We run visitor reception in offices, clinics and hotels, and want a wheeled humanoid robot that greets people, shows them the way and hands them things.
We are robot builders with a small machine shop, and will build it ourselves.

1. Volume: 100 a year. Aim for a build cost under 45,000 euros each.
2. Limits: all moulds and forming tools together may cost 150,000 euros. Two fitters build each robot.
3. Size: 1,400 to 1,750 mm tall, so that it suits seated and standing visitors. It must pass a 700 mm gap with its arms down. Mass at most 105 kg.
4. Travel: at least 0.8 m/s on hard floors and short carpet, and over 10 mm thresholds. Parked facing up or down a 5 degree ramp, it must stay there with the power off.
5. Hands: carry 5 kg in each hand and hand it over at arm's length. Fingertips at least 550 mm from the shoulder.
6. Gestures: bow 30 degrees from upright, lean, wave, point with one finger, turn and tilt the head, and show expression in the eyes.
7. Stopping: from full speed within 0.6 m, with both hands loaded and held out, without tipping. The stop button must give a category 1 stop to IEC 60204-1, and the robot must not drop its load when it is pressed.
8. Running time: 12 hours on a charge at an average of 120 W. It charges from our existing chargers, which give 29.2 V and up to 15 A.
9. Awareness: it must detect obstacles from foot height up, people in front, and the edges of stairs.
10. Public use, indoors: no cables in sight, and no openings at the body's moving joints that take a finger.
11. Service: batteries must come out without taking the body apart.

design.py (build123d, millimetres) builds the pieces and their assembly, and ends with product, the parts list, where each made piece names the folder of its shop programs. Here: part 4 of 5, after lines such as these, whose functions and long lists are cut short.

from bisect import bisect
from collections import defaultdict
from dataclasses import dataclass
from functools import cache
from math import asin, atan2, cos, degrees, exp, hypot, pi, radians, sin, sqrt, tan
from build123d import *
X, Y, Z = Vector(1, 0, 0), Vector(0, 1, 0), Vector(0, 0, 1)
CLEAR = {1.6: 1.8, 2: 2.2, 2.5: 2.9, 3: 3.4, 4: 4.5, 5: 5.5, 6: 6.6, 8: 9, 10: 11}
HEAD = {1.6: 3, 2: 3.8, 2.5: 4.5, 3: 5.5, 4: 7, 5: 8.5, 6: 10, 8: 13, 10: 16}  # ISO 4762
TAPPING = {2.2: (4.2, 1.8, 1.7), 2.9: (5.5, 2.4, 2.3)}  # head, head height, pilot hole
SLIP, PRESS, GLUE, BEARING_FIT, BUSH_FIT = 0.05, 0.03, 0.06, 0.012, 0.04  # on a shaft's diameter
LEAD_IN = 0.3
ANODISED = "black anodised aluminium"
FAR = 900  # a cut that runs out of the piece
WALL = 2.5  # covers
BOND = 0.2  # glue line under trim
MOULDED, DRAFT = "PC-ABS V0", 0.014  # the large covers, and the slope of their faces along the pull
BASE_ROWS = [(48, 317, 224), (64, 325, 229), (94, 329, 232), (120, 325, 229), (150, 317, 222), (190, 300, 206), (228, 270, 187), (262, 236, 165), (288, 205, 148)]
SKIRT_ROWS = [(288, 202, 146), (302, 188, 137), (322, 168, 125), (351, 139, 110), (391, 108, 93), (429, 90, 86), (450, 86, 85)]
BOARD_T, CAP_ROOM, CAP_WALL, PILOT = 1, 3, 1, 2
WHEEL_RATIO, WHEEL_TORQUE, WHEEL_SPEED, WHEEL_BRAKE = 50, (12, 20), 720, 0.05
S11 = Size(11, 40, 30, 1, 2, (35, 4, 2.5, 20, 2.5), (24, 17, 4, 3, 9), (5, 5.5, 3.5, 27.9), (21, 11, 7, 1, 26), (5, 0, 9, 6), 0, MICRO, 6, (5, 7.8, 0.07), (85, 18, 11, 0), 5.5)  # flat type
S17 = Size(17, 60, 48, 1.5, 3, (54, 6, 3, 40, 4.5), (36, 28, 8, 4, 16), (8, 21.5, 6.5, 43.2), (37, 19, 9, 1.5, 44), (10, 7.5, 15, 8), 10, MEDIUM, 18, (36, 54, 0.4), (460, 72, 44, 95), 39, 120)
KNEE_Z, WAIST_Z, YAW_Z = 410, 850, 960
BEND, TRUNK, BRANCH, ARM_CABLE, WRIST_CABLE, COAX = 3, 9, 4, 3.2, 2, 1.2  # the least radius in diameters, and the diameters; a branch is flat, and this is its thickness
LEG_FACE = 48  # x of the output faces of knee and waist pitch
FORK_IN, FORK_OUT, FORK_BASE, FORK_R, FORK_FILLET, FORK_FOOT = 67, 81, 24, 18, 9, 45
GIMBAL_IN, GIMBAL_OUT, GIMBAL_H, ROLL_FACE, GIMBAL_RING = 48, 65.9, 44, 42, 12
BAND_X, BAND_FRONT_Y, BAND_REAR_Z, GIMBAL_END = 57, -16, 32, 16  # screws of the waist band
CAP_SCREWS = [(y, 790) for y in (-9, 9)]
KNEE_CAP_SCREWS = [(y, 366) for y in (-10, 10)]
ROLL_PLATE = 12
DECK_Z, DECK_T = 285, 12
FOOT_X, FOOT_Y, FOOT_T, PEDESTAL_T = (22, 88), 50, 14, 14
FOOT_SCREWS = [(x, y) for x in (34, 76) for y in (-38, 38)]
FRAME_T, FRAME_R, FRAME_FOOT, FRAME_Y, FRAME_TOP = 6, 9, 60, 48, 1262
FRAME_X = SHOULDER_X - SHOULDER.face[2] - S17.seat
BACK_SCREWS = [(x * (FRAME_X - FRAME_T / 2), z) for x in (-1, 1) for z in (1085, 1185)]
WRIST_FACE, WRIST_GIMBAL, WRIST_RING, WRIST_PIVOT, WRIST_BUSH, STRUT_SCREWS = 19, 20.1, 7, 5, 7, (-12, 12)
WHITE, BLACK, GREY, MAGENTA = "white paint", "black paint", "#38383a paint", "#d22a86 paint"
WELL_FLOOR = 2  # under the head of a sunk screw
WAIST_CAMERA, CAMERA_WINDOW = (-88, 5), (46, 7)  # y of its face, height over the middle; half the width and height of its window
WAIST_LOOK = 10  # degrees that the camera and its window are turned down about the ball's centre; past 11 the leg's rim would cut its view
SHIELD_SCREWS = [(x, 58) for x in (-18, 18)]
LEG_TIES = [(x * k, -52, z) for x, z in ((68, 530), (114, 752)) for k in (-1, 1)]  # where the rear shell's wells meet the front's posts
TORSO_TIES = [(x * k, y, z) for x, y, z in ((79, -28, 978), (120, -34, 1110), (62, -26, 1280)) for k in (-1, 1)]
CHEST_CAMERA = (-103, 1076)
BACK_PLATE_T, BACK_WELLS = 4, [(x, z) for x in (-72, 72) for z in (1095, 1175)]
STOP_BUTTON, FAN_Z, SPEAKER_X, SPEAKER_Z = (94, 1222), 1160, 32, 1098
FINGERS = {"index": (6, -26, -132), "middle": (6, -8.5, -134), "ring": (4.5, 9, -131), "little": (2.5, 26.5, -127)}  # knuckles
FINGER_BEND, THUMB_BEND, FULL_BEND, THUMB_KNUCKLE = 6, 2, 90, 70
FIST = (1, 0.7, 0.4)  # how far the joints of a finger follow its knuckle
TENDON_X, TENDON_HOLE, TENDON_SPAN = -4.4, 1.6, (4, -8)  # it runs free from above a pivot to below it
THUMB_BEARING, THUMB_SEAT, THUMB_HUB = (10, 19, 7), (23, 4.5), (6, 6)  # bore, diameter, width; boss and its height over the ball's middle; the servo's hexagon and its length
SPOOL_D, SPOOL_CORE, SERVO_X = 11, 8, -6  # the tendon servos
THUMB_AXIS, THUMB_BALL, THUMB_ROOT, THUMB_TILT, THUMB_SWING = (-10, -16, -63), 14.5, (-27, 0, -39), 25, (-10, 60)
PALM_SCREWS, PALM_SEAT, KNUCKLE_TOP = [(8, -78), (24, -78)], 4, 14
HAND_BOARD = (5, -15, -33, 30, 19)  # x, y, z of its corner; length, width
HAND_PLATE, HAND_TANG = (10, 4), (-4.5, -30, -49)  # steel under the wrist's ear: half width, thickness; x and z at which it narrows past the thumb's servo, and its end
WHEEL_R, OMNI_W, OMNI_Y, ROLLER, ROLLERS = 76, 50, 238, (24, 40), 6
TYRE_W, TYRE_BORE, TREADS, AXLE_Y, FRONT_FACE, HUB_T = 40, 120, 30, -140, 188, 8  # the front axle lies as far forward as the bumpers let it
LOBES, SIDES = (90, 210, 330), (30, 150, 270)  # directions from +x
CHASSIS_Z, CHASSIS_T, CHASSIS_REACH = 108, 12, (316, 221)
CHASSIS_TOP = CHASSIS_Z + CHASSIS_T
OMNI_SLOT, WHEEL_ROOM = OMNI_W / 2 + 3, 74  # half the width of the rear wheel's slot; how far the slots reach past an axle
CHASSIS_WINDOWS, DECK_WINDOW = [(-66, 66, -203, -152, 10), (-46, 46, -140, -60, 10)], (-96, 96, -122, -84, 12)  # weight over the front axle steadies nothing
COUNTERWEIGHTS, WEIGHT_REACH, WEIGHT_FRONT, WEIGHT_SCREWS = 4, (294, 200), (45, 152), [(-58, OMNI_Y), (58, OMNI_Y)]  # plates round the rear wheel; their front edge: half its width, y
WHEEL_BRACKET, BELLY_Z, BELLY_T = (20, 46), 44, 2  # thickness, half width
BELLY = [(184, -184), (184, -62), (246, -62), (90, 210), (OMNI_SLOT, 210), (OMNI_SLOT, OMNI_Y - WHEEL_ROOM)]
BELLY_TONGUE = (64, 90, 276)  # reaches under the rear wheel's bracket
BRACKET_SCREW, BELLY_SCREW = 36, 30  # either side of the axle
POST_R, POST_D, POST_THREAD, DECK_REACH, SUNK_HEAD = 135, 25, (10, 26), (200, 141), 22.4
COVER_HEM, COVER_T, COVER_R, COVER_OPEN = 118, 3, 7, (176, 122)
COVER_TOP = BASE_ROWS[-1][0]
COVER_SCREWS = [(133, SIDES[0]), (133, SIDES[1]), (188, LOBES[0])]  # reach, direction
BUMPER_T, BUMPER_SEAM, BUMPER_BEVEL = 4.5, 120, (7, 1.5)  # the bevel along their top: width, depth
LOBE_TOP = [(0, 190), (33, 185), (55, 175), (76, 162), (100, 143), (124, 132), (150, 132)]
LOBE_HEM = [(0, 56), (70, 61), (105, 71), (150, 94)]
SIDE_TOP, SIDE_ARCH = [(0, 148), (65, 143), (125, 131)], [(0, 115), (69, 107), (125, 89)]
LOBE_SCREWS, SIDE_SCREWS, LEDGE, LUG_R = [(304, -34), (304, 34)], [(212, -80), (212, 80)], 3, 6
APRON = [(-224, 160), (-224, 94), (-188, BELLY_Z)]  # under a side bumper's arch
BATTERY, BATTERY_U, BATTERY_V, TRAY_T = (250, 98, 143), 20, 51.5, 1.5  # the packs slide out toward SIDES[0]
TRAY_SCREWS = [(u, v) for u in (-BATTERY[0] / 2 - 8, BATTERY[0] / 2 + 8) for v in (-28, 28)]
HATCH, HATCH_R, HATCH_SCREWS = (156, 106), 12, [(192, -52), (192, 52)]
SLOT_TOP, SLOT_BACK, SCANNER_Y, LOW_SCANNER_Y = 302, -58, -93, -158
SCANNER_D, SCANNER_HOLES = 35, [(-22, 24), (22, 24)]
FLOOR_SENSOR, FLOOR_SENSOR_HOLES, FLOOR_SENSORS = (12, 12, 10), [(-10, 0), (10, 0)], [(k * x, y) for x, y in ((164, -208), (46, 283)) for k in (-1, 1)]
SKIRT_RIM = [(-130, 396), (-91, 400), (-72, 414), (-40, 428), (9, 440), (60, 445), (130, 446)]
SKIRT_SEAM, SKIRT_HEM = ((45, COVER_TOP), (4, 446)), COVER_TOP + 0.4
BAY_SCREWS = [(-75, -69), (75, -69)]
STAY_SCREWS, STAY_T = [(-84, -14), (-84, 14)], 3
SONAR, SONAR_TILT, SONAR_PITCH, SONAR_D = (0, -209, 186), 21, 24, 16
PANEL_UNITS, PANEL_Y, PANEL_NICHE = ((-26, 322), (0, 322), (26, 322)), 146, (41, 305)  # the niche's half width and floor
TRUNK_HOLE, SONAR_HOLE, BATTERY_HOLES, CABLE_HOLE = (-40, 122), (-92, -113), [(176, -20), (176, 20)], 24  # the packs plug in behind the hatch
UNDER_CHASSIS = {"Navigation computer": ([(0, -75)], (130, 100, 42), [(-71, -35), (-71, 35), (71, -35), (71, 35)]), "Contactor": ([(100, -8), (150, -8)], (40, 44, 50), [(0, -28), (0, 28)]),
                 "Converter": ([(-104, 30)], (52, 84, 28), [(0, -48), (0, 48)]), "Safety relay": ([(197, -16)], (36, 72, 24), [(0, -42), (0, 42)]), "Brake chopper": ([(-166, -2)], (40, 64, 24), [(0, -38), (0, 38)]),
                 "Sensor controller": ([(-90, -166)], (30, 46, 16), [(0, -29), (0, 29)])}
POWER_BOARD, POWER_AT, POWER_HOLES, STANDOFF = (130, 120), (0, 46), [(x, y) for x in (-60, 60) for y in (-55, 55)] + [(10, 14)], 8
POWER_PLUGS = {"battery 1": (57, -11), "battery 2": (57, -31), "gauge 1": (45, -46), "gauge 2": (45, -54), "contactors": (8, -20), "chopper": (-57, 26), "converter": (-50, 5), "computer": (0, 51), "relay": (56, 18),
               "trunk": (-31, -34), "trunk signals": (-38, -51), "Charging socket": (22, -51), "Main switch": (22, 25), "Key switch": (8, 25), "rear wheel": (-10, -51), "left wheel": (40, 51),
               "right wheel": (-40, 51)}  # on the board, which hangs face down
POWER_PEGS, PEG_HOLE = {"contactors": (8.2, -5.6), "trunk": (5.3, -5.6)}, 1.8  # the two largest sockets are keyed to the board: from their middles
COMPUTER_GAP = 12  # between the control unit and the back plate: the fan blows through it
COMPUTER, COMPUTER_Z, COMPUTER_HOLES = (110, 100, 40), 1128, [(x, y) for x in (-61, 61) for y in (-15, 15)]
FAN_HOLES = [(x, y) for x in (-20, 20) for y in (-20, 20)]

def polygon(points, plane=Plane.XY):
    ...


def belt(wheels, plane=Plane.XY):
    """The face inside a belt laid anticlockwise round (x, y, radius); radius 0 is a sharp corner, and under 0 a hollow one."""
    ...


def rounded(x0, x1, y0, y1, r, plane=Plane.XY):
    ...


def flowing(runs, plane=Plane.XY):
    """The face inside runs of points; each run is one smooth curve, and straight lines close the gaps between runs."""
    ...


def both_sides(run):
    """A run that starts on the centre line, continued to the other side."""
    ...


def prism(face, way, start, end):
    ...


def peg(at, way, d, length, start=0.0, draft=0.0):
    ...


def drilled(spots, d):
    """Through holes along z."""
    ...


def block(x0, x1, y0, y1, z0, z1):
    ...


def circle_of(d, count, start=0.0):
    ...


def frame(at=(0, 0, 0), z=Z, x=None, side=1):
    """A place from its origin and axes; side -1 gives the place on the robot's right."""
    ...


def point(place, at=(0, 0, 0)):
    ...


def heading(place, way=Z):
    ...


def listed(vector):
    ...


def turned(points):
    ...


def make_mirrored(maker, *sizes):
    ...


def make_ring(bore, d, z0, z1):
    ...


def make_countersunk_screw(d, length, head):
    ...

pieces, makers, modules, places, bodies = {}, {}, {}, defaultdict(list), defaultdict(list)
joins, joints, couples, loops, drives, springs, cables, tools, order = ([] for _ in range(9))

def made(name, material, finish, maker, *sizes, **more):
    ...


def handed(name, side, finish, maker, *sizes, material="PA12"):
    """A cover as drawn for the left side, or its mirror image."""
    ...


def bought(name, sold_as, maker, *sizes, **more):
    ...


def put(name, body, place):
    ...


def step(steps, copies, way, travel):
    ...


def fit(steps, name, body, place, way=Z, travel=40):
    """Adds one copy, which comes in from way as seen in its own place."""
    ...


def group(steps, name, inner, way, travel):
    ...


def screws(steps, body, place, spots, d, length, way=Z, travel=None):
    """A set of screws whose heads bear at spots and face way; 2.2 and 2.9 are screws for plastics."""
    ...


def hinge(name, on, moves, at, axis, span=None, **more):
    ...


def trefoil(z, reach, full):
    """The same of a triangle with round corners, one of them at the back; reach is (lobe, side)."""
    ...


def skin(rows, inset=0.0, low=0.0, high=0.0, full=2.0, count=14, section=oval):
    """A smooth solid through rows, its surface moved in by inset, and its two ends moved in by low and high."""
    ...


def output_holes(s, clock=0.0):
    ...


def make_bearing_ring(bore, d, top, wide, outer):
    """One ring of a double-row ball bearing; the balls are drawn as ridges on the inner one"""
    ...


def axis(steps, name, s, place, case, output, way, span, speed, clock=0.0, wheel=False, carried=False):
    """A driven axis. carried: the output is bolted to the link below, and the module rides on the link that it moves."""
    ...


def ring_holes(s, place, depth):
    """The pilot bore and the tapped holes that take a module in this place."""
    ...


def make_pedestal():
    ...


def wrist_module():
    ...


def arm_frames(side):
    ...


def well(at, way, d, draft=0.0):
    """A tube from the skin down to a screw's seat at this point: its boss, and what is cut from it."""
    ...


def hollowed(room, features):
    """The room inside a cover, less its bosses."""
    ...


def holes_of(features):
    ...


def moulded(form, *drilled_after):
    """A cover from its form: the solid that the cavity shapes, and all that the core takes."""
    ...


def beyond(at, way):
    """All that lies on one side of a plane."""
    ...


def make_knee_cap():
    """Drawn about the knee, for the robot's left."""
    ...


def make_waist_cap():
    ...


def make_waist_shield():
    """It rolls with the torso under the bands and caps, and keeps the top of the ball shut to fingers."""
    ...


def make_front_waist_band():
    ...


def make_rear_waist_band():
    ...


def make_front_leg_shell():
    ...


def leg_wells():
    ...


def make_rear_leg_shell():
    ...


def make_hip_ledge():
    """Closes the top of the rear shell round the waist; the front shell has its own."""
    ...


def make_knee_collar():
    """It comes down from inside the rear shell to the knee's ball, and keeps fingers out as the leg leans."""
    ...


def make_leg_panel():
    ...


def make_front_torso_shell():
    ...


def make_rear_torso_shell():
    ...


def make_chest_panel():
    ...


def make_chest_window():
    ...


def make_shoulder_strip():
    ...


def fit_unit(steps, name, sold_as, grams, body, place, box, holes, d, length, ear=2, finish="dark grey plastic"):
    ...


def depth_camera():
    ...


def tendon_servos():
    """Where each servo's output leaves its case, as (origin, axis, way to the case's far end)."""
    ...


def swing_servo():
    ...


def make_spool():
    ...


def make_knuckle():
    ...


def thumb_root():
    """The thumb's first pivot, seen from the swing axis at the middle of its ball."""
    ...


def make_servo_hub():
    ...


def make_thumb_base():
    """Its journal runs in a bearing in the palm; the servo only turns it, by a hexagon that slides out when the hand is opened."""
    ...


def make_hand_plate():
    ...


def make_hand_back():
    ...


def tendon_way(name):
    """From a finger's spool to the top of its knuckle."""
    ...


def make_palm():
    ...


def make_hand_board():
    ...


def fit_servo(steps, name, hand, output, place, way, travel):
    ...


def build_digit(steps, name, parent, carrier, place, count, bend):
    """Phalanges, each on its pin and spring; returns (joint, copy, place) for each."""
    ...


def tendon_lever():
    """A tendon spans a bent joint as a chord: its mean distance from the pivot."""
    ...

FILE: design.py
def build_hand(steps, side):
    who, at = "left " if side > 0 else "right ", arm_frames(side)["hand"]
    hand, on = who + "hand", lambda *place: at * frame(*place, side=side)
    inner = [{"put": [palm := put(handed("palm", side, GREY, make_palm), hand, at)]}]
    spools = {}
    for name, servo in tendon_servos().items():
        unit, spool_body = [], f"{who}{name} spool"
        by = fit_servo(unit, name, hand, spool_body, on(*servo), Z, 0)
        joins.append([fit(unit, made("Tendon spool", "brass C360", "brass", make_spool), spool_body, on(*servo), Z, 6), by[1], "press"])
        group(inner, spool_body, unit, heading(on(*servo), -Z), 30)
        joins.append([by[0], palm, "glue"])
        spools[name] = (spool_body, by, on(*servo))
    swing = on(THUMB_AXIS, Z, X)
    bore, d, wide = THUMB_BEARING
    races = [put(bought(f"Thumb bearing {title} ring", f"double-row ball bearing {bore} x {d} x {wide}", make_bearing_ring, bore, d, THUMB_SEAT[1] + wide, wide, outer, material="bearing steel", finish="bright steel"), body, swing)
             for title, outer, body in (("outer", True, hand), ("inner", False, who + "thumb swing"))]
    step(inner, races, heading(at), 12)
    base = put(made("Thumb base", "PA12", GREY, make_thumb_base) if side > 0 else made("Right thumb base", "PA12", GREY, make_mirrored, make_thumb_base), who + "thumb swing",
               at * Pos(side * THUMB_AXIS[0], *THUMB_AXIS[1:]))
    inner.append({"put": [base], "path": [listed(heading(at, -Z) * (wide + 0.2)), listed(heading(at, -X * side) * 30)]})
    joins.extend([[races[0], palm, "glue"], [races[1], base, "glue"]])
    digits = {}
    for name, knuckle_at in FINGERS.items():
        finger = [{"put": [fork := put(made("Knuckle", "PA12", GREY, make_knuckle), hand, on(knuckle_at, Z, X))]}]
        digits[name] = build_digit(finger, who + name, hand, fork, on(knuckle_at, Z, X), 3, FINGER_BEND)
        group(inner, f"{who}{name} finger", finger, heading(at, -Z), 15)
        joins.append([fork, palm, "glue"])
    thumb = build_digit(inner, who + "thumb", who + "thumb swing", base, swing * thumb_root(), 2, THUMB_BEND)
    digits |= {"thumb": thumb[:1], "thumb tip": thumb[1:]}
    outer = [{"put": [back := put(handed("hand back", side, WHITE, make_hand_back), hand, at)]}]
    by = fit_servo(outer, "thumb swing", hand, who + "thumb swing", on(*swing_servo()), Z, 30)
    hub = bought("Servo hub", "splined brass hub for a 4 mm servo output, hexagon 6 x 6", make_servo_hub, material="brass", finish="brass")
    joins.extend([[fit(outer, hub, who + "thumb swing", on(THUMB_AXIS, -Z, X) * Pos(0, 0, THUMB_AXIS[2] - swing_servo()[0][2]), Z, 30), by[1], "press"], [by[0], back, "glue"]])
    plate = at * frame((0, -WRIST_FACE - HAND_PLATE[1] * (side < 0), 0), -Y * side, X * side)
    joins.append([fit(outer, made("Hand plate", "stainless steel 304", "stainless steel", make_hand_plate), hand, plate, Y, 70), back, "glue"])
    hinge(who + "thumb swing", hand, who + "thumb swing", point(swing), heading(at, Z * side), THUMB_SWING)
    drives.append({"joint": who + "thumb swing", "by": by, "rated": 0.2, "peak": 0.6, "speed": 300})
    x, y, z, long, _ = HAND_BOARD
    board = fit(outer, made("Hand board", "FR4", "green", make_hand_board), hand, on((x, y + long * (side > 0), z), X, -Y * side), Y, 30)
    joins.append([board, back, "glue"])
    group(outer, who + "palm", inner, heading(at, -Z), 60)
    screws(outer, hand, at, [(side * PALM_SEAT, v, w) for v, w in PALM_SCREWS], 2.9, 13, -X * side, 42)
    group(steps, hand, outer, heading(at, -Z), 45)
    screws(steps, hand, at * wrist_module(), [(u, v, HAND_PLATE[1]) for u, v in output_holes(S11, 45)], 3, 8)
    for name, links in digits.items():
        spool_body, by, place = spools[name]
        turns = sum(FIST[:len(links)]) * tendon_lever() / (SPOOL_CORE / 2 + 0.3)
        hinge(spool_body, hand, spool_body, point(place), heading(place))
        couples.append({"follows": spool_body, "drive": links[0][0], "ratio": round(turns, 2), "cable": True})
        # one tendon pulls all three joints, and they share its travel as they meet what is gripped; these ratios are those of the empty fist
        couples.extend({"follows": joint, "drive": links[0][0], "ratio": share, "cable": True} for (joint, _, _), share in zip(links[1:], FIST[1:]))
        drives.append({"joint": links[0][0], "by": by, "rated": 0.2, "peak": 0.6, "speed": 120} | ({"with": thumb[0][0]} if name == "thumb tip" else {}))
        if name in FINGERS:
            way = [(hand if k else spool_body, point(on(spot))) for k, spot in enumerate((*tendon_way(name), Vector(FINGERS[name]) + Vector(TENDON_X, 0, KNUCKLE_TOP - 3)))]
        else:
            way = [(spool_body, point(place, (-SPOOL_CORE / 2 - 0.3, 0, 2.3))), (hand, point(on(Vector(THUMB_AXIS) + Y * 12)))]
            way += [(who + "thumb swing", point(swing, point(thumb_root(), (TENDON_X, 0, 5)) * share)) for share in (0, 0.1, 0.5, 0.9)]
        route = links if name in FINGERS else thumb[:1 + (name == "thumb tip")]
        way.append((hand if name in FINGERS else who + "thumb swing", point(route[0][2], (TENDON_X, 0, TENDON_SPAN[0]))))
        way += [(joint, point(link_place, (TENDON_X, 0, z))) for joint, _, link_place in route for z in (TENDON_SPAN[1], -15)]
        cable(0.6, way, "bright steel")  # nylon-coated strand
    # The full load lies on the palm, or hangs by its handle in the roots of the four fingers, which hold 75 N there; a pinch holds about a kilogram.
    tools.append({"on": palm, "at": listed(point(on((-24, 0, -82)))), "payload_kg": 5})


def turn_to(direction, spots):
    c, s = cos(radians(direction)), sin(radians(direction))
    return [(u * c - v * s, u * s + v * c) for u, v in spots]


def three_lobed(lobe, side):
    return belt([(x, y, 2 * side - lobe) for x, y in circle_of(4 * (lobe - side), 3, LOBES[0])])


def wheel_places():
    """The output face of each wheel's module; y is up."""
    return {"rear wheel": frame((OMNI_W / 2 + 2, OMNI_Y, WHEEL_R), -X, -Y), "right wheel": frame((-FRONT_FACE, AXLE_Y, WHEEL_R), -X, -Y), "left wheel": frame((FRONT_FACE, AXLE_Y, WHEEL_R), X, Y)}


def bracket_screws(apart, *wheels):
    return [tuple(point(place, (k * apart, 0, -S17.seat - WHEEL_BRACKET[0] / 2)))[:2] for place in wheels or wheel_places().values() for k in (-1, 1)]


def tray_places():
    return [Rot(0, 0, SIDES[0]) * Pos(BATTERY_U, v, CHASSIS_TOP) for v in (-BATTERY_V, BATTERY_V)]


def chassis_cable_holes():
    return [TRUNK_HOLE, SONAR_HOLE, *turn_to(SIDES[0], BATTERY_HOLES)]


def line_holes(steps, plate, spots, z):
    bush = bought(f"Cable bush {CABLE_HOLE}x{CHASSIS_T}", f"nylon cable bush {CABLE_HOLE - 3} x {CABLE_HOLE} x {CHASSIS_T}", make_ring, CABLE_HOLE - 3, CABLE_HOLE - BOND, 0, CHASSIS_T, material="PA6", finish="white plastic")
    joins.extend([fit(steps, bush, "base", Pos(x, y, z), Z, CHASSIS_T + 1), plate, "glue"] for x, y in spots)


def make_chassis():
    around = lambda directions, spots: [spot for a in directions for spot in turn_to(a, spots)]
    under = [(x + u, y - v) for spots, _, holes in UNDER_CHASSIS.values() for x, y in spots for u, v in holes]
    with BuildPart() as chassis:
        extrude(three_lobed(*CHASSIS_REACH), CHASSIS_T, Z)
        extrude(rounded(-OMNI_SLOT, OMNI_SLOT, OMNI_Y - WHEEL_ROOM, FAR, 8), CHASSIS_T, Z, mode=Mode.SUBTRACT)
        add([prism(rounded(*window), Z, 0, CHASSIS_T) for window in CHASSIS_WINDOWS], mode=Mode.SUBTRACT)
        add([prism(rounded(x - TYRE_W / 2 - 4, x + TYRE_W / 2 + 4, -FAR, AXLE_Y + WHEEL_ROOM, 8), Z, 0, CHASSIS_T) for x in (k * (FRONT_FACE + 2 + TYRE_W / 2) for k in (-1, 1))], mode=Mode.SUBTRACT)
        add(drilled(chassis_cable_holes(), CABLE_HOLE) + drilled(circle_of(2 * POST_R, 3, LOBES[0]), CLEAR[10]), mode=Mode.SUBTRACT)
        add(drilled(bracket_screws(BRACKET_SCREW), CLEAR[8]) + drilled(WEIGHT_SCREWS, 8), mode=Mode.SUBTRACT)
        add(drilled(around(LOBES, LOBE_SCREWS) + around(SIDES, SIDE_SCREWS) + around(SIDES[:1], HATCH_SCREWS) + under, 4), mode=Mode.SUBTRACT)
        add(drilled([tuple(point(place, (u, v, 0)))[:2] for place in tray_places() for u, v in TRAY_SCREWS], 4), mode=Mode.SUBTRACT)
        add(drilled([(POWER_AT[0] + x, POWER_AT[1] - y) for x, y in POWER_HOLES] + [(x + u, y) for x, y in FLOOR_SENSORS for u, _ in FLOOR_SENSOR_HOLES], 3), mode=Mode.SUBTRACT)
    return chassis.part


def make_counterweight():
    """A horseshoe round the rear wheel, from the chassis' plate; it balances the loads held out in front. Its front edges pass the packs."""
    (half, front), (x, y) = WEIGHT_FRONT, min(bracket_screws(BRACKET_SCREW, wheel_places()["rear wheel"]), key=lambda spot: spot[1])
    flank = (half + FAR * cos(radians(SIDES[0])), front + FAR * sin(radians(SIDES[0])))
    with BuildPart() as weight:
        extrude(three_lobed(*WEIGHT_REACH), CHASSIS_T, Z)
        extrude(polygon([(-half, front), (half, front), flank, (-flank[0], flank[1])]), CHASSIS_T, Z, mode=Mode.INTERSECT)
        extrude(rounded(-OMNI_SLOT, OMNI_SLOT, OMNI_Y - WHEEL_ROOM + 6, FAR, 8), CHASSIS_T, Z, mode=Mode.SUBTRACT)
        add(drilled(WEIGHT_SCREWS, CLEAR[8]) + drilled([(-x, y), (x, y)], HEAD[8] + 3), mode=Mode.SUBTRACT)
    return weight.part


def cover_screws():
    return [turn_to(a, [(r, 0)])[0] for r, a in COVER_SCREWS]


def make_deck():
    with BuildPart() as deck:
        extrude(three_lobed(*DECK_REACH), DECK_T, Z)
        extrude(rounded(*DECK_WINDOW), DECK_T, Z, mode=Mode.SUBTRACT)
        add(drilled([TRUNK_HOLE], CABLE_HOLE) + drilled(circle_of(2 * POST_R, 3, LOBES[0]), CLEAR[10]) + drilled(FOOT_SCREWS, 8), mode=Mode.SUBTRACT)
        add([Solid.make_cone(CLEAR[10] / 2, SUNK_HEAD / 2, (SUNK_HEAD - CLEAR[10]) / 2, Plane((x, y, DECK_T - (SUNK_HEAD - CLEAR[10]) / 2))) for x, y in circle_of(2 * POST_R, 3, LOBES[0])], mode=Mode.SUBTRACT)
        add(drilled(cover_screws() + BAY_SCREWS + STAY_SCREWS, 4), mode=Mode.SUBTRACT)
    return deck.part


def make_belly_plate():
    with BuildPart() as plate:
        extrude(polygon(BELLY + [(-x, y) for x, y in BELLY[::-1]]), BELLY_T, Z)
        extrude(rounded(*BELLY_TONGUE[:2], OMNI_Y - WHEEL_ROOM, BELLY_TONGUE[2], 6), BELLY_T, Z)
        add(drilled(bracket_screws(BELLY_SCREW), CLEAR[4]), mode=Mode.SUBTRACT)
        add(drilled([(0, LOW_SCANNER_Y)], SCANNER_D + 1) + drilled([(x, LOW_SCANNER_Y + y) for x, y in SCANNER_HOLES], 3), mode=Mode.SUBTRACT)
        add([prism(rounded(x - 3, x + 3, -115, -35, 2.9), Z, 0, BELLY_T) for x in range(-48, 49, 16)], mode=Mode.SUBTRACT)  # air for the computer
    return plate.part


def post_length():
    return DECK_Z - DECK_T - CHASSIS_TOP


def post_section():
    return [(0, 0), (POST_D / 2, 0, 0.5), (POST_D / 2, post_length(), 0.5), (0, post_length())]


def make_deck_post():
    with BuildPart() as column:
        revolve(polygon(post_section(), Plane.XZ), Axis.Z)
        add([peg((0, 0, 0), Z, *POST_THREAD), peg((0, 0, post_length()), -Z, *POST_THREAD)], mode=Mode.SUBTRACT)
    return column.part


def make_wheel_bracket():
    """Drawn in its module's frame: y is up."""
    (thick, half), top, low = WHEEL_BRACKET, CHASSIS_Z - WHEEL_R, BELLY_Z - WHEEL_R
    with BuildPart() as bracket:
        add(prism(polygon([(-half, top), (-half, low, 6), (half, low, 6), (half, top)]), Z, -S17.seat - thick, -S17.seat))
        add(ring_holes(S17, Location(), thick), mode=Mode.SUBTRACT)
        add([hole for k in (-1, 1) for hole in (peg((k * BRACKET_SCREW, top, -S17.seat - thick / 2), -Y, 8, 21), peg((k * BELLY_SCREW, low, -S17.seat - thick / 2), Y, 4, 12))], mode=Mode.SUBTRACT)
    return bracket.part


def roller_places():
    return [Rot(0, 0, 360 * (k + row / 2) / ROLLERS + 30) * Pos(WHEEL_R - ROLLER[0] / 2, 0, 2 + OMNI_W * (0.25 + row / 2)) * Rot(90, 0, 0) for row in (0, 1) for k in range(ROLLERS)]


def make_omni_roller():
    r, half = ROLLER[0] / 2, ROLLER[1] / 2
    end = sqrt(WHEEL_R ** 2 - half ** 2) - WHEEL_R + r
    with BuildPart() as roller:
        revolve(flowing([[(end, -half), (r, 0), (end, half)], [(2.5, half)], [(2.5, -half)]], Plane.XZ), Axis.Z)
    return roller.part


def make_omni_hub():
    r, half, pilot_r = WHEEL_R - 4, ROLLER[1] / 2, (S17.out[4] - SLIP) / 2
    with BuildPart() as hub:
        revolve(polygon([(0, -PILOT), (pilot_r, -PILOT, LEAD_IN), (pilot_r, 0), (18, 0), (18, 3), (r, 3, 4), (r, OMNI_W + 1, 4), (44, OMNI_W + 1), (36, HUB_T), (0, HUB_T)], Plane.XZ), Axis.Z)
        add([block(-ROLLER[0] / 2 - 1, 30, -ROLLER[0] / 2 - 0.5, ROLLER[0] / 2 + 0.5, -half - 0.3, half + 0.3).moved(place) for place in roller_places()], mode=Mode.SUBTRACT)
        add([peg((0, 0, 0), Z, 5 - SLIP, half + 1, -half - 1).moved(place) for place in roller_places()])
        add(drilled(output_holes(S17), CLEAR[4]), mode=Mode.SUBTRACT)
    return hub.part


def hub_section():
    r, pilot_r, end = (TYRE_BORE - 2 * GLUE) / 2, (S17.out[4] - SLIP) / 2, TYRE_W + 2
    return [(4, -PILOT), (pilot_r, -PILOT, LEAD_IN), (pilot_r, 0), (18, 0), (18, 0.5), (r + 2, 0.5), (r + 2, 2), (r, 2), (r, end, 1), (r - 5, end, 0.5), (r - 5, HUB_T, 2), (4, HUB_T)]


def make_wheel_hub():
    with BuildPart() as hub:
        revolve(polygon(hub_section(), Plane.XZ), Axis.Z)
        add(drilled(output_holes(S17), CLEAR[4]), mode=Mode.SUBTRACT)
    return hub.part


def make_tyre():
    with BuildPart() as tyre:
        revolve(belt([(TYRE_BORE / 2, 2, 0), (WHEEL_R - 6, 8, 6), (WHEEL_R - 6, TYRE_W - 4, 6), (TYRE_BORE / 2, TYRE_W + 2, 0)], Plane.XZ), Axis.Z)
        add([block(WHEEL_R - 2, WHEEL_R + 1, -1.2, 1.2, TYRE_W / 2 + 2 + (k := (-1) ** n), TYRE_W / 2 + 2 + k * TYRE_W).moved(Rot(0, 0, 180 * (n + 0.5) / TREADS)) for n in range(2 * TREADS)], mode=Mode.SUBTRACT)
    return tyre.part


def make_battery_tray():
    r, half, high, long = 2 * TRAY_T, BATTERY[1] / 2 + TRAY_T + 0.5, 24, BATTERY[0] / 2 + 16
    bends = [(r - half, r), (half - r, r)]
    with BuildPart() as tray:
        add(prism(belt([(-half, high, 0), *((y, z, r) for y, z in bends), (half, high, 0), (half - TRAY_T, high, 0), *((y, z, TRAY_T - r) for y, z in bends[::-1]), (TRAY_T - half, high, 0)], Plane.YZ), X, -long, long))
        add(drilled(TRAY_SCREWS, CLEAR[4]), mode=Mode.SUBTRACT)
    return tray.part


def make_battery():
    long, wide, high = BATTERY
    with BuildPart() as pack:
        add(prism(rounded(-wide / 2, wide / 2, 0, high, 5, Plane.YZ), X, -long / 2, long / 2))
        add(block(0, long / 2 + 15, -38, 38, 0, 3))
        add(drilled(TRAY_SCREWS[2:], CLEAR[4]), mode=Mode.SUBTRACT)
    return pack.part


def make_power_board(pegs=True):
    with BuildPart() as board:
        with BuildSketch():
            Rectangle(*POWER_BOARD)
            with Locations(POWER_HOLES):
                Circle(1.6, mode=Mode.SUBTRACT)
            if pegs:
                with Locations([Vector(POWER_PLUGS[name]) + offset for name, offset in POWER_PEGS.items()]):
                    Circle(PEG_HOLE / 2, mode=Mode.SUBTRACT)
        extrude(amount=1.6)
    return board.part


def base_skin(inset=0.0, top=None):
    return skin(BASE_ROWS, inset, low=-0.1 * inset, high=inset if top is None else top, section=trefoil)


def hatch_outline(gap, z):
    return rounded(HATCH[0] + gap, 400, gap - HATCH[1], HATCH[1] - gap, HATCH_R - gap, Plane.XY.offset(z).rotated((0, 0, SIDES[0])))


def sonar_place():
    return frame(SONAR, (0, -cos(radians(SONAR_TILT)), sin(radians(SONAR_TILT))), X)


def sonar_holes(d):
    return [peg(point(sonar_place(), (0, y, 0)), heading(sonar_place()), d, 20, -20) for y in (-SONAR_PITCH / 2, SONAR_PITCH / 2)]


def cover_form(inset):
    """The outside of the base cover, or with its wall as inset the tool that it is drawn over."""
    body = base_skin(inset)
    return body.fillet(COVER_R - inset, body.faces().sort_by(Axis.Z)[-1].edges())


def make_base_cover():
    with BuildPart() as cover:
        add(cover_form(0) & beyond((0, 0, COVER_HEM), Z))
        add(cover_form(COVER_T), mode=Mode.SUBTRACT)
        add([prism(three_lobed(*COVER_OPEN), Z, 200, FAR), prism(hatch_outline(0, 0), Z, 0, FAR)] + drilled(cover_screws(), CLEAR[4]) + sonar_holes(SONAR_D + 1), mode=Mode.SUBTRACT)
    return cover.part


def hatch_form():
    wells = [well((x, y, CHASSIS_TOP), Z, 4, 1.5 * DRAFT) for x, y in turn_to(SIDES[0], HATCH_SCREWS)]
    edge = Solid.make_loft([hatch_outline(0.4 + 0.7 * DRAFT * (z - CHASSIS_TOP), z).outer_wire() for z in (CHASSIS_Z, COVER_TOP)])
    return (base_skin() & edge).cut(*holes_of(wells)), hollowed(base_skin(WALL), wells).fuse(beyond((0, 0, CHASSIS_TOP), -Z))


def make_battery_hatch():
    return moulded(hatch_form())


def make_sonar_bezel():
    with BuildPart() as bezel:
        add(prism(belt([(0, y, 13.5) for y in (-SONAR_PITCH / 2, SONAR_PITCH / 2)]), Z, -8, 3).moved(sonar_place()))
        add([base_skin(-0.12)] + sonar_holes(SONAR_D + 0.3), mode=Mode.SUBTRACT)
    return bezel.part


def lugs(spots):
    """They reach out along y from screws under the chassis, and thicken on the way by their draft."""
    def lug(x, y):
        out, slope, long = (1 if y > 0 else -1), 0.7 * DRAFT, 50
        side = [(y + out * u, z + k * slope * (u - 3 * (k > 0))) for z, k, ends in ((CHASSIS_Z, 1, (-9, long)), (CHASSIS_Z - LEDGE, -1, (long, -9))) for u in ends]
        return prism(belt([(x, y, LUG_R), (x, y + out * long, LUG_R + 2)]), Z, 0, FAR) & prism(polygon(side, Plane.YZ), X, -FAR, FAR)
    return [lug(x, y) for x, y in spots]


def lug_holes(spots):
    return [peg((x, y, CHASSIS_Z), -Z, CLEAR[4], LEDGE + 1, -1) for x, y in spots]


def bevelled(bumper):
    outer = bumper.faces().filter_by(GeomType.BSPLINE).sort_by(SortBy.AREA)[-1]
    return bumper.solid().chamfer(*BUMPER_BEVEL, [max(outer.edges(), key=lambda edge: (edge @ 0.5).Z)], outer)


def corner_bumper_form():
    """Drawn on the rear lobe."""
    seam = [turn_to(SIDES[0], [(u, BUMPER_SEAM + 0.3)])[0] for u in (150, 600)]
    behind = prism(polygon([*seam, (FAR, -FAR), (-FAR, -FAR), *((-x, y) for x, y in seam[::-1])]), Z, -FAR, FAR)
    past = lambda run, up: prism(flowing([both_sides(run), [(run[-1][0], 120 + 110 * up), (-run[-1][0], 120 + 110 * up)]], Plane.XZ.offset(-280)), Vector(0, 1, -up * DRAFT), -90, 90)
    outside = bevelled((base_skin(-BUMPER_T) & block(-148, 148, 200, FAR, 0, 200)).cut(past(LOBE_HEM, -1), past(LOBE_TOP, 1)))
    return outside, base_skin(WALL - BUMPER_T, -8).cut(*lugs(turn_to(LOBES[0], LOBE_SCREWS))).fuse(behind)


def make_corner_bumper():
    return moulded(corner_bumper_form(), *lug_holes(turn_to(LOBES[0], LOBE_SCREWS)))


def side_bumper_form():
    """Drawn on the front; under its arch an apron slopes in to the belly plate."""
    half, (front, top), back = BUMPER_SEAM - 0.3, APRON[0], APRON[-1][0] + 16
    roof = [(SIDE_ARCH[-1][0], top), (-SIDE_ARCH[-1][0], top)]
    over_arch = lambda lift, edge: prism(flowing([both_sides([(x, z + lift) for x, z in SIDE_ARCH]), edge], Plane.XZ.offset(-front)), Vector(0, -1, DRAFT), -20, 40)
    apron = lambda inset: prism(polygon([(y + inset, z) for y, z in APRON] + [(back + inset, BELLY_Z), (back + inset, top)], Plane.YZ), X, -half - 1 - 20 * inset, half + 1 + 20 * inset)
    outside = bevelled(base_skin(-BUMPER_T) & over_arch(0, both_sides(SIDE_TOP)[::-1])).fuse(apron(0).cut(over_arch(1, [(x, 2 * z) for x, z in roof])))
    inside = (base_skin(WALL - BUMPER_T, -8) & over_arch(WALL, [(x, z - 5) for x, z in roof])).fuse(apron(WALL), beyond((0, back - 1, 0), Y))
    spots = turn_to(SIDES[2], SIDE_SCREWS)
    key_ways = [prism(rounded(x - 4, x + 4, 67, 87, 3, Plane.XZ), Y, -FAR, 0) for x, _ in spots]
    return (outside & block(-half, half, -FAR, 0, 0, FAR)).cut(*key_ways), inside.cut(*lugs(spots))


def make_side_bumper():
    return moulded(side_bumper_form(), *lug_holes(turn_to(SIDES[2], SIDE_SCREWS)))


def skirt_skin(inset=0.0):
    return skin(SKIRT_ROWS, inset, low=-0.1 * inset, high=-0.1 * inset, count=12, section=trefoil)


def skirt_side(way, offset=0.0):
    """All before or behind the skirts' seam."""
    (y0, z0), (y1, z1) = SKIRT_SEAM
    return beyond((0, y0 + offset, z0), Vector(0, z1 - z0, y0 - y1) * way)

def skirt_body():
    return skirt_skin().cut(prism(flowing([SKIRT_RIM, [(300, FAR)], [(-300, FAR)]], Plane.YZ), X, -FAR, FAR))


def front_skirt_form():
    """Two tabs reach from a flange at the seam under the rear skirt's screws."""
    spots, root = cover_screws()[:2], SKIRT_SEAM[0][0] - 2
    slot = prism(polygon([(-FAR, COVER_TOP - 5), (SLOT_BACK + 1, COVER_TOP - 5), (SLOT_BACK, SLOT_TOP), (-FAR, SLOT_TOP)], Plane.YZ), X, -FAR, FAR)
    flanges = [prism(polygon([(0.93 * x, 280), (0.88 * x, 380), (2 * x, 380), (2 * x, 280)], Plane.XZ), Y, -FAR, FAR) & skirt_side(1, -WALL) for x, _ in spots]
    tabs = [prism(belt([(x, y, LUG_R), (x - LUG_R, root, 0), (x + LUG_R, root, 0)]), Z, COVER_TOP, COVER_TOP + WALL) for x, y in spots]
    inside = skirt_skin(WALL).cut(skirt_side(1, 1), *flanges).fuse(beyond((0, 0, SKIRT_HEM), -Z), slot)
    return skirt_body().cut(skirt_side(1)).fuse(*tabs).cut(*drilled(spots, CLEAR[4])), inside.cut(*tabs)


def make_front_skirt():
    return moulded(front_skirt_form())


def panel_places():
    return [frame((x, PANEL_Y, z), (0, 1, DRAFT)) for x, z in PANEL_UNITS]


def rear_skirt_form():
    (half, floor), middle = PANEL_NICHE, PANEL_UNITS[0][1]
    plan = lambda grow, z: rounded(-half - grow, half + grow, PANEL_Y - grow, 260, 4 + grow, Plane.XY.offset(z)).outer_wire()
    niche = lambda wall: Solid.make_loft([plan(wall + DRAFT * (z - middle), z) for z in (floor - wall, floor + 70)])
    features = [well((x, y, COVER_TOP + WALL), Z, 4, DRAFT) for x, y in cover_screws()[:2]] + [(niche(3), [niche(0)])]
    return skirt_body().cut(*holes_of(features)), hollowed(skirt_skin(WALL), features).fuse(skirt_side(-1, 0.5), beyond((0, 0, SKIRT_HEM), -Z))


def make_rear_skirt():
    return moulded(rear_skirt_form(), *(peg(point(place), heading(place), 19.5, 1, -4) for place in panel_places()))


def make_scanner_bay():
    """The black floor, roof and back of the slot."""
    with BuildPart() as bay:
        add(prism(three_lobed(203, 147), Z, COVER_TOP, COVER_TOP + 1.5) & block(-FAR, FAR, -FAR, SLOT_BACK - 6, 0, FAR))
        add(prism(three_lobed(184, 133), Z, COVER_TOP, SLOT_TOP))
        add(block(-FAR, FAR, -FAR, SLOT_BACK - 0.5, 0, FAR), mode=Mode.INTERSECT)
        add(prism(polygon([(-FAR, -FAR), (FAR, -FAR), (FAR, SLOT_BACK - 3), (90, SLOT_BACK - 3), (80, -77), (-80, -77), (-90, SLOT_BACK - 3), (-FAR, SLOT_BACK - 3)]), Z, COVER_TOP + 1.5, SLOT_TOP - 1.5), mode=Mode.SUBTRACT)
        add([peg((x, y, DECK_Z), Z, 12, 4) for x, y in BAY_SCREWS])
        add([peg((0, SCANNER_Y, COVER_TOP + 1.5), Z, SCANNER_D + 1, 20)] + drilled(BAY_SCREWS, CLEAR[4]) + [peg((x, y, DECK_Z + 6), Z, 8, 20) for x, y in BAY_SCREWS], mode=Mode.SUBTRACT)
        add([peg((x, SCANNER_Y + y, SLOT_TOP), -Z, TAPPING[2.9][2], 10) for x, y in SCANNER_HOLES], mode=Mode.SUBTRACT)
    return bay.part


def make_scanner():
    """It hangs head down through the bay's roof or the belly plate, whose top is z = 0."""
    with BuildPart() as scanner:
        extrude(belt([(0, 0, 21), *((x, y, 5) for x, y in SCANNER_HOLES[::-1])]), 2.5, Z)
        add([peg((0, 0, 0), Z, 38, 14), peg((0, 0, 0), -Z, SCANNER_D, 12)])
        add(drilled(SCANNER_HOLES, 3.3), mode=Mode.SUBTRACT)
    return scanner.part


def make_cap_stay():
    x, r, top = -LEG_FACE - PEDESTAL_T, 2 * STAY_T, KNEE_CAP_SCREWS[0][1] + 8
    centre = (x + STAY_T - r, DECK_Z + r)
    with BuildPart() as stay:
        add(prism(belt([(x - 30, DECK_Z, 0), (*centre, r), (x + STAY_T, top, 0), (x, top, 0), (*centre, STAY_T - r), (x - 30, DECK_Z + STAY_T, 0)], Plane.XZ), Y, -22, 22))
        add(drilled(STAY_SCREWS, CLEAR[4]) + [peg((x, y, z), X, 3, STAY_T) for y, z in KNEE_CAP_SCREWS], mode=Mode.SUBTRACT)
    return stay.part


def make_back_plate():
    """Drawn as seen from behind, on the chest frame's rear edges."""
    low, high = BACK_SCREWS[0][1] - 18, BACK_SCREWS[1][1] + 7
    with BuildPart() as plate:
        extrude(rounded(-FRAME_X - 2, FRAME_X + 2, low, high, 5), BACK_PLATE_T, Z)
        add(drilled(BACK_SCREWS, CLEAR[3]) + drilled([(0, FAN_Z)], 46), mode=Mode.SUBTRACT)
        add(drilled(BACK_WELLS + [(x, COMPUTER_Z + y) for x, y in COMPUTER_HOLES] + [(x, FAN_Z + y) for x, y in FAN_HOLES], 3), mode=Mode.SUBTRACT)
    return plate.part


def make_fan():
    with BuildPart() as fan:
        extrude(rounded(-25, 25, -25, 25, 4), 10, Z)
        add([peg((0, 0, 2), Z, 47, 10).cut(peg((0, 0, 0), Z, 25, 9))] + drilled(circle_of(36, 8), 10) + drilled(FAN_HOLES, CLEAR[3]), mode=Mode.SUBTRACT)
        add([block(12, 23, -0.4, 0.4, 3, 9).moved(Rot(0, 0, 360 * k / 7)) for k in range(7)])
    return fan.part


def make_fan_guard():
    with BuildPart() as guard:
        extrude(rounded(-25, 25, -25, 25, 4), 1, Z)
        add(drilled(circle_of(35, 8), 11) + drilled(FAN_HOLES, CLEAR[3]), mode=Mode.SUBTRACT)
    return guard.part


def make_panel_unit(d, collar, head, high, deep):
    """A button or socket on its panel, whose front is z = 0."""
    return turned([(0, -deep), (d / 2 - 1, -deep), (d / 2 - 1, -13), (d / 2, -13), (d / 2, 0), (collar / 2, 0), (collar / 2, high / 3), (head / 3, high / 3), (head / 3, high / 2), (head / 2, high / 2),
                   (head / 2, high, high / 6), (0, high)])


def fit_panel_unit(steps, name, sold_as, finish, body, place, d, *sizes):
    pitch = {"d": d, "pitch": 1}
    fit(steps, bought(name, sold_as, make_panel_unit, d, *sizes, material="pa6", finish=finish, threads=[{"male": True, **pitch, "from": [0, 0, 0], "to": [0, 0, -13]}]), body, place, Z, sizes[-1] + 20)
    fit(steps, bought(f"Panel nut {d}", f"ring for a {d} mm panel thread", make_ring, d, d + 6, -7, -3, material="pa6", finish="grey plastic",
                      threads=[{"male": False, **pitch, "from": [0, 0, -3], "to": [0, 0, -7]}]), body, place, -Z, sizes[-1])


def build_base(steps):
    here, steel, under = Location(), ("mild steel S235", "black paint"), lambda x, y: frame((x, y, CHASSIS_Z), -Z, X)
    steps.append({"put": [chassis := put(made("Chassis", *steel, make_chassis), "base", Pos(0, 0, CHASSIS_Z))]})
    line_holes(steps, chassis, chassis_cable_holes(), CHASSIS_Z)
    posts = circle_of(2 * POST_R, 3, LOBES[0])
    step(steps, [put(made("Deck post", "free-cutting steel 11SMnPb30", "zinc steel", make_deck_post), "base", Pos(x, y, CHASSIS_TOP)) for x, y in posts], Z, 20)
    screws(steps, "base", here, [(x, y, CHASSIS_Z) for x, y in posts], 10, 30, -Z)
    for name, place in wheel_places().items():
        inner = [{"put": [put(made("Wheel bracket", "aluminium 6061-T6", "aluminium", make_wheel_bracket), "base", place)]}]
        axis(inner, name, S17, place, "base", name, X, None, WHEEL_SPEED, wheel=True)
        if name == "rear wheel":  # it drives and takes thresholds at its full diameter; the tail swings round on its rollers
            omni = "heavy double-row omni wheel 152 x 50, 90 kg"
            parts = [put(bought("Omni wheel hub", omni, make_omni_hub, material="aluminium", finish=ANODISED, grams=900), name, place)]
            for k, at in enumerate(roller_places(), 1):
                parts.append(put(bought("Omni wheel roller", omni, make_omni_roller, material="polyurethane on two ball bearings", finish="black rubber", grams=24), f"roller {k}", place * at))
                hinge(f"roller {k}", name, f"roller {k}", point(place * at), heading(place * at))
            step(inner, parts, heading(place), 20)
        else:
            wheel = [{"put": [hub := put(made("Wheel hub", "aluminium 6061-T6", ANODISED, make_wheel_hub), name, place)]}]
            joins.append([fit(wheel, bought("Tyre", "polyurethane tyre ring 152 x 120 x 40, 80 kg", make_tyre, material="polyurethane", finish="black rubber", grams=420), name, place, Z, 45), hub, "glue"])
            group(inner, name + " with tyre", wheel, heading(place), 20)
        screws(inner, name, place, [(x, y, HUB_T) for x, y in output_holes(S17)], 4, 14, Z, 60)
        group(steps, name, inner, -Z, 60)
        screws(steps, "base", here, [(x, y, CHASSIS_TOP) for x, y in bracket_screws(BRACKET_SCREW, place)], 8, 25)
    for k in range(COUNTERWEIGHTS):
        fit(steps, made("Counterweight", *steel, make_counterweight), "base", Pos(0, 0, CHASSIS_TOP + k * CHASSIS_T), Z, 60)
    screws(steps, "base", here, [(x, y, CHASSIS_TOP + COUNTERWEIGHTS * CHASSIS_T) for x, y in WEIGHT_SCREWS], 8, (COUNTERWEIGHTS + 1) * CHASSIS_T)
    units = {"Navigation computer": ("fanless navigation computer with inertial unit and radio, 12 V 20 W", 750),
             "Contactor": ("DC contactor 100 A with mirror contact, 12 V coil with suppressor", 260),
             "Converter": ("DC-DC converter 24 V to 12 V 12 A, ignition input with 30 s off-delay", 260),
             "Safety relay": ("configurable safety relay 12 V: two stop channels with test pulses, reset and feedback inputs, one instant and two delayed outputs", 120),
             "Brake chopper": ("shunt regulator with resistor, clamps at 31 V, 40 W, 600 W for 1 s", 160),
             "Sensor controller": ("USB sensor controller: pulser and echo amplifier for two 40 kHz transducers, four range sensor ports, 5 V 1 W", 35)}
    for name, (spots, box, holes) in UNDER_CHASSIS.items():
        for at in spots:
            fit_unit(steps, name, *units[name], "base", under(*at), box, holes, 4, 10)
    for at in FLOOR_SENSORS:
        fit_unit(steps, "Floor sensor", "infrared range sensor for stair edges, narrow beam, 20 to 400 mm, 5 V 0.1 W", 4, "base", under(*at), FLOOR_SENSOR, FLOOR_SENSOR_HOLES, 3, 8, finish="black plastic")
    place = under(*POWER_AT)
    spacer = bought("Board spacer", f"nylon distance tube 3.2 x 6 x {STANDOFF}", make_ring, 3.2, 6, 0, STANDOFF, material="PA6", finish="white plastic")
    step(steps, [put(spacer, "base", place * Pos(x, y, 0)) for x, y in POWER_HOLES], -Z, 20)
    fit(steps, made("Power board", "FR4", "green", make_power_board), "base", place * Pos(0, 0, STANDOFF))
    screws(steps, "base", place, [(x, y, STANDOFF + 1.6) for x, y in POWER_HOLES], 3, 16)
    for place in tray_places():
        fit(steps, made("Battery tray", "galvanised steel DX51D", "zinc steel", make_battery_tray), "base", place, Z, 160)
        screws(steps, "base", place, [(u, v, TRAY_T) for u, v in TRAY_SCREWS[:2]], 4, 10)
        pack = bought("Battery", "lithium iron phosphate pack 25.6 V 30 Ah with protection board, thermistor and CAN charge gauge", make_battery, material="cells in a steel case", finish="dark grey paint", grams=6800)
        fit(steps, pack, "base", place * Pos(0, 0, TRAY_T), X, 300)
        screws(steps, "base", place, [(u, v, TRAY_T + 3) for u, v in TRAY_SCREWS[2:]], 4, 12)
    line_holes(steps, fit(steps, made("Deck", *steel, make_deck), "base", Pos(0, 0, DECK_Z - DECK_T)), [TRUNK_HOLE], DECK_Z - DECK_T)
    sunk = bought("Countersunk screw M10x30", "ISO10642 M10x30", make_countersunk_screw, 10, 30, SUNK_HEAD)
    step(steps, [put(sunk, "base", Pos(x, y, DECK_Z)) for x, y in posts], Z, 32)
    inner = [{"put": [cover := put(made("Base cover", "ABS V0", WHITE, make_base_cover), "base", here)]}]
    joins.append([bezel := fit(inner, made("Sonar bezel", "PA12", WHITE, make_sonar_bezel), "base", here, heading(sonar_place()), 10), cover, "glue"])
    sonar = bought("Sonar head", "closed ultrasonic transducer 16, 40 kHz", turned, [(0, -12), (SONAR_D / 2, -12), (SONAR_D / 2, 2.5, 0.6), (0, 2.5)], material="aluminium", finish=WHITE)
    joins.extend([fit(inner, sonar, "base", sonar_place() * Pos(0, y, 0), Z, 20), bezel, "glue"] for y in (-SONAR_PITCH / 2, SONAR_PITCH / 2))
    group(steps, "base cover", inner, Z, 200)
    screws(steps, "base", here, [(*cover_screws()[2], COVER_TOP)], 4, 10)
    fit(steps, made("Battery hatch", MOULDED, WHITE, make_battery_hatch), "base", here, Z, 180)
    screws(steps, "base", here, [(x, y, CHASSIS_TOP + WELL_FLOOR) for x, y in turn_to(SIDES[0], HATCH_SCREWS)], 4, 10, Z, 130)
    for name, maker, directions, drawn, spots in (("Side bumper", make_side_bumper, SIDES, SIDES[2], SIDE_SCREWS), ("Corner bumper", make_corner_bumper, LOBES, LOBES[0], LOBE_SCREWS)):
        for a in directions:
            step(steps, put(made(name, MOULDED, "#2a2a2c paint", maker), "base", Rot(0, 0, a - drawn)), (*turn_to(a, [(1, 0)])[0], 0), 130)
            screws(steps, "base", here, [(x, y, CHASSIS_Z - LEDGE) for x, y in turn_to(a, spots)], 4, 12, -Z, 70)
    scanner, place = bought("Laser scanner", "2D laser scanner 38, 12 m, 5 V 1 W", make_scanner, material="polycarbonate", finish="black plastic", grams=45), Pos(0, LOW_SCANNER_Y, BELLY_Z)
    inner = [{"put": [put(made("Belly plate", *steel, make_belly_plate), "base", Pos(0, 0, BELLY_Z - BELLY_T))]}]
    fit(inner, scanner, "base", place)  # it looks all round under the bumpers, at the height of a foot
    screws(inner, "base", place, [(x, y, 2.5) for x, y in SCANNER_HOLES], 3, 5)
    group(steps, "belly plate", inner, -Z, 45)
    screws(steps, "base", here, [(x, y, BELLY_Z - BELLY_T) for x, y in bracket_screws(BELLY_SCREW)], 4, 10, -Z)
    fit(steps, made("Scanner bay", "PA12", BLACK, make_scanner_bay), "base", here)
    screws(steps, "base", here, [(x, y, DECK_Z + 6) for x, y in BAY_SCREWS], 4, 14, Z, 30)
    place = Pos(0, SCANNER_Y, SLOT_TOP)
    fit(steps, scanner, "base", place)
    screws(steps, "base", place, [(x, y, 2.5) for x, y in SCANNER_HOLES], 2.9, 9.5)
    fit(steps, made("Pedestal", "aluminium 6061-T6", "aluminium", make_pedestal), "base", here)
    screws(steps, "base", here, [(x, y, DECK_Z + FOOT_T) for x, y in FOOT_SCREWS], 8, 25)


def dress_chest(steps):
    place = frame((0, FRAME_Y, 0), Y, -X)
    inner = [{"put": [plate := put(made("Back plate", "aluminium 5052-H32", "aluminium", make_back_plate), "torso", place)]}]
    spacer = bought("Computer spacer", f"nylon distance tube 3.2 x 7 x {COMPUTER_GAP}", make_ring, 3.2, 7, 0, COMPUTER_GAP, material="PA6", finish="white plastic")
    step(inner, [put(spacer, "torso", frame((x, FRAME_Y, COMPUTER_Z + z), -Y)) for x, z in COMPUTER_HOLES], -Y, 20)
    fit_unit(inner, "Robot control unit", "robot control and vision computer with 5G radio, CAN, USB and a coaxial video link, 12 V 35 W", 620, "torso", frame((0, FRAME_Y - COMPUTER_GAP, COMPUTER_Z), -Y, X),
             COMPUTER, COMPUTER_HOLES, 3, 18)
    fan = place * Pos(0, FAN_Z, BACK_PLATE_T)
    fit(inner, bought("Cooling fan", "frame fan 50 square, 12 V 1.2 W", make_fan, material="PBT", finish="black plastic", grams=20), "torso", fan)
    fit(inner, bought("Fan guard", "finger guard for a 50 mm fan", make_fan_guard, material="steel", finish="zinc steel"), "torso", fan * Pos(0, 0, 10))
    screws(inner, "torso", fan, [(x, y, 11) for x, y in FAN_HOLES], 3, 14)
    speaker = bought("Loudspeaker", "full-range driver 50, 4 ohm, 5 W", turned, [(0, 0), (14, 0), (14, 9), (25, 17), (25, 20), (22, 20), (8, 13), (0, 15)], material="steel, ferrite, paper", finish="black", grams=55)
    joins.extend([fit(inner, speaker, "torso", place * Pos(x, SPEAKER_Z, BACK_PLATE_T)), plate, "glue"] for x in (-SPEAKER_X, SPEAKER_X))
    group(steps, "back plate", inner, Y, 60)
    screws(steps, "torso", place, [(x, z, BACK_PLATE_T) for x, z in BACK_SCREWS], 3, 10)


def dress(steps):
    """The outer covers, from the base up."""
    here, middle = Location(), Pos(0, 0, WAIST_Z)
    steps.append({"put": [put(made("Cap stay", "galvanised steel DX51D", "zinc steel", make_cap_stay), "base", here)], "path": [[0, 0, 5], [-80, 0, 0]]})
    screws(steps, "base", here, [(x, y, DECK_Z + STAY_T) for x, y in STAY_SCREWS], 4, 10)
    for turn in (0, 180):
        place = Pos(0, 0, KNEE_Z) * Rot(0, 0, turn)
        fit(steps, made("Knee cap", "PA12", WHITE, make_knee_cap), "base", place, X, 60)
        screws(steps, "base", place, [(LEG_FACE + PEDESTAL_T + WELL_FLOOR, y, z - KNEE_Z) for y, z in KNEE_CAP_SCREWS], 3, 5, X)
    steps.append({"put": [put(made("Front skirt", MOULDED, WHITE, make_front_skirt), "base", here)], "path": [[0, -8, 3], [0, -40, 18], [0, -200, 0]]})
    inner = [{"put": [put(made("Rear skirt", MOULDED, WHITE, make_rear_skirt), "base", here)]}]
    units = {"Main switch": "latching power button 19 mm, 24 V 5 A", "Key switch": "key switch 19 mm, 24 V 2 A: push (stays), run, reset (springs back)", "Charging socket": "charging socket 19 mm, 4 poles, 29.2 V 20 A"}
    for place, (name, sold_as) in zip(panel_places(), units.items()):
        fit_panel_unit(inner, name, sold_as, "black plastic", "base", place, 19, 23, 17, 7, 28)
    steps += [{"group": "rear skirt", "steps": inner}, {"put": ["@rear skirt"], "path": [[0, 8, 4], [0, 200, 0]]}]
    screws(steps, "base", here, [(x, y, COVER_TOP + WALL + WELL_FLOOR) for x, y in cover_screws()[:2]], 4, 14, Z, 36)
    fit(steps, made("Waist shield", "PA12", BLACK, make_waist_shield), "waist yoke", middle, Y, 130)
    screws(steps, "waist yoke", middle, [(x, ROLL_FACE + ROLL_PLATE + WALL, z) for x, z in SHIELD_SCREWS], 3, 10, Y, 20)
    fit(steps, made("Rear waist band", "PA12", BLACK, make_rear_waist_band), "waist gimbal", middle, Y, 100)
    screws(steps, "waist gimbal", middle, [(x, GIMBAL_END + WELL_FLOOR, BAND_REAR_Z) for x in (-BAND_X, BAND_X)], 3, 8, Y, 80)
    for turn in (0, 180):
        place = middle * Rot(0, 0, turn)
        fit(steps, made("Waist cap", "PA12", BLACK, make_waist_cap), "leg", place, X, 40)
        screws(steps, "leg", place, [(FORK_OUT + WELL_FLOOR, y, z - WAIST_Z) for y, z in CAP_SCREWS], 3, 8, X, 35)
    inner = [{"put": [shell := put(made("Rear leg shell", MOULDED, WHITE, make_rear_leg_shell), "leg", here)]}]
    joins.extend([fit(inner, made(name, "PA12", WHITE, maker), "leg", here, -Y, 120), shell, "glue"] for name, maker in (("Hip ledge", make_hip_ledge), ("Knee collar", make_knee_collar)))
    group(steps, "rear leg shell", inner, Y, 190)
    screws(steps, "leg", here, [Vector(at) + Y * WELL_FLOOR for at in leg_wells()], 4, 10, Y, 45)
    inner = [{"put": [shell := put(made("Front leg shell", MOULDED, WHITE, make_front_leg_shell), "leg", here)]}]
    joins.extend([fit(inner, handed("leg panel", side, WHITE, make_leg_panel, material=MOULDED), "leg", here, -Y, 110), shell, "glue"] for side in (1, -1))
    group(steps, "front leg shell", inner, -Y, 130)
    screws(steps, "leg", here, [Vector(at) + Y * WELL_FLOOR for at in LEG_TIES], 2.9, 13, Y, 120)
    inner = [{"put": [put(made("Rear torso shell", MOULDED, GREY, make_rear_torso_shell), "torso", here)]}]
    fit_panel_unit(inner, "Stop button", "mushroom stop button 22 mm, twist release, two NC channels", "red plastic", "torso", frame((0, *STOP_BUTTON), Y), 22, 29, 32, 24, 38)
    group(steps, "rear torso shell", inner, Y, 150)
    screws(steps, "torso", here, [(x, FRAME_Y + BACK_PLATE_T + WELL_FLOOR, z) for x, z in BACK_WELLS], 3, 5, Y, 60)
    inner = [{"put": [shell := put(made("Front torso shell", MOULDED, GREY, make_front_torso_shell), "torso", here)]}]
    camera = bought("Chest camera", "USB camera module 25 x 25, 5 V 1 W", make_chest_camera, material="FR4, glass", finish="black plastic", grams=8)
    joins.append([fit(inner, camera, "torso", frame((0, *CHEST_CAMERA), -Y, X), -Z, 110), shell, "glue"])
    trim = [made("Chest window", "resin", "black plastic", make_chest_window), made("Chest panel", MOULDED, WHITE, make_chest_panel), *(handed("shoulder strip", side, MAGENTA, make_shoulder_strip) for side in (1, -1))]
    joins.extend([fit(inner, name, "torso", here, -Y, 120), shell, "glue"] for name in trim)
    group(steps, "front torso shell", inner, -Y, 130)
    screws(steps, "torso", here, [Vector(at) + Y * WELL_FLOOR for at in TORSO_TIES], 2.9, 13, Y, 115)


def make_chest_camera():
    with BuildPart() as camera:
        Box(25, 25, 6, align=(Align.CENTER, Align.CENTER, Align.MAX))
        Cylinder(6, 9, align=(Align.CENTER, Align.CENTER, Align.MIN))
    return camera.part


def fit_front_waist_band(steps):
    middle = Pos(0, 0, WAIST_Z)
    inner = [{"put": [band := put(made("Front waist band", "PA12", BLACK, make_front_waist_band), "waist gimbal", middle)]}]
    joins.append([fit(inner, depth_camera(), "waist gimbal", middle * Rot(WAIST_LOOK, 0, 0) * Pos(0, *WAIST_CAMERA), Y, 90), band, "glue"])
    group(steps, "front waist band", inner, -Y, 90)
    screws(steps, "waist gimbal", middle, [(x, BAND_FRONT_Y, GIMBAL_H + 3) for x in (-BAND_X, BAND_X)], 3, 10)


def cable(d, way, finish="black rubber"):
    """A cable from corner to corner, each given as (body, point); it takes every corner on its least radius."""
    runs = [Vector(b) - Vector(a) for (_, a), (_, b) in zip(way, way[1:])]
    taken = [0, *(BEND * d * tan(radians(a.get_angle(b)) / 2) for a, b in zip(runs, runs[1:])), 0]
    through = []
    for (first, a), (second, b), run, start, end in zip(way, way[1:], runs, taken, taken[1:]):
        along, share = run.normalized(), min(1, run.length / (start + end + 0.2))
        for body, spot in ((first, Vector(a) + along * start * share), (second, Vector(b) - along * end * share)):
            if not through or (spot - Vector(through[-1][1])).length > 0.1:
                through.append([body, listed(spot), listed(along)])
    cables.append({"d": d, "finish": finish, "through": through})


def via(body, place, *spots):
    return [(body, point(place, spot)) for spot in spots]


def plug(name, out, rise=1.8):
    """The last corner and the end of a lead to a module's bus plug, which it reaches through the slot in the cap from this far off the axis."""
    s, place, case, _ = modules[name]
    return via(case, place, (0, -out, -s.end - rise), (0, -s.board.plug[0], -s.end - rise))


def behind(name, out):
    """The same from behind, this far off the board."""
    s, place, case, _ = modules[name]
    return via(case, place, *((0, -s.board.plug[0], -s.end - z) for z in (out, 1)))


def hollow_shaft(name, x=0, y=0):
    """Through a module's cable tube from its board to its output."""
    s, place, case, output = modules[name]
    return via(case, place, (x, y, -s.end - 1)) + via(output, place, (x, y, -s.reducer))


def power_plug(name, z, high=10):
    """From a plug of this height straight down to a corner."""
    x, y = POWER_PLUGS[name]
    return [(POWER_AT[0] + x, POWER_AT[1] - y, level) for level in (CHASSIS_Z - STANDOFF - high, z)]
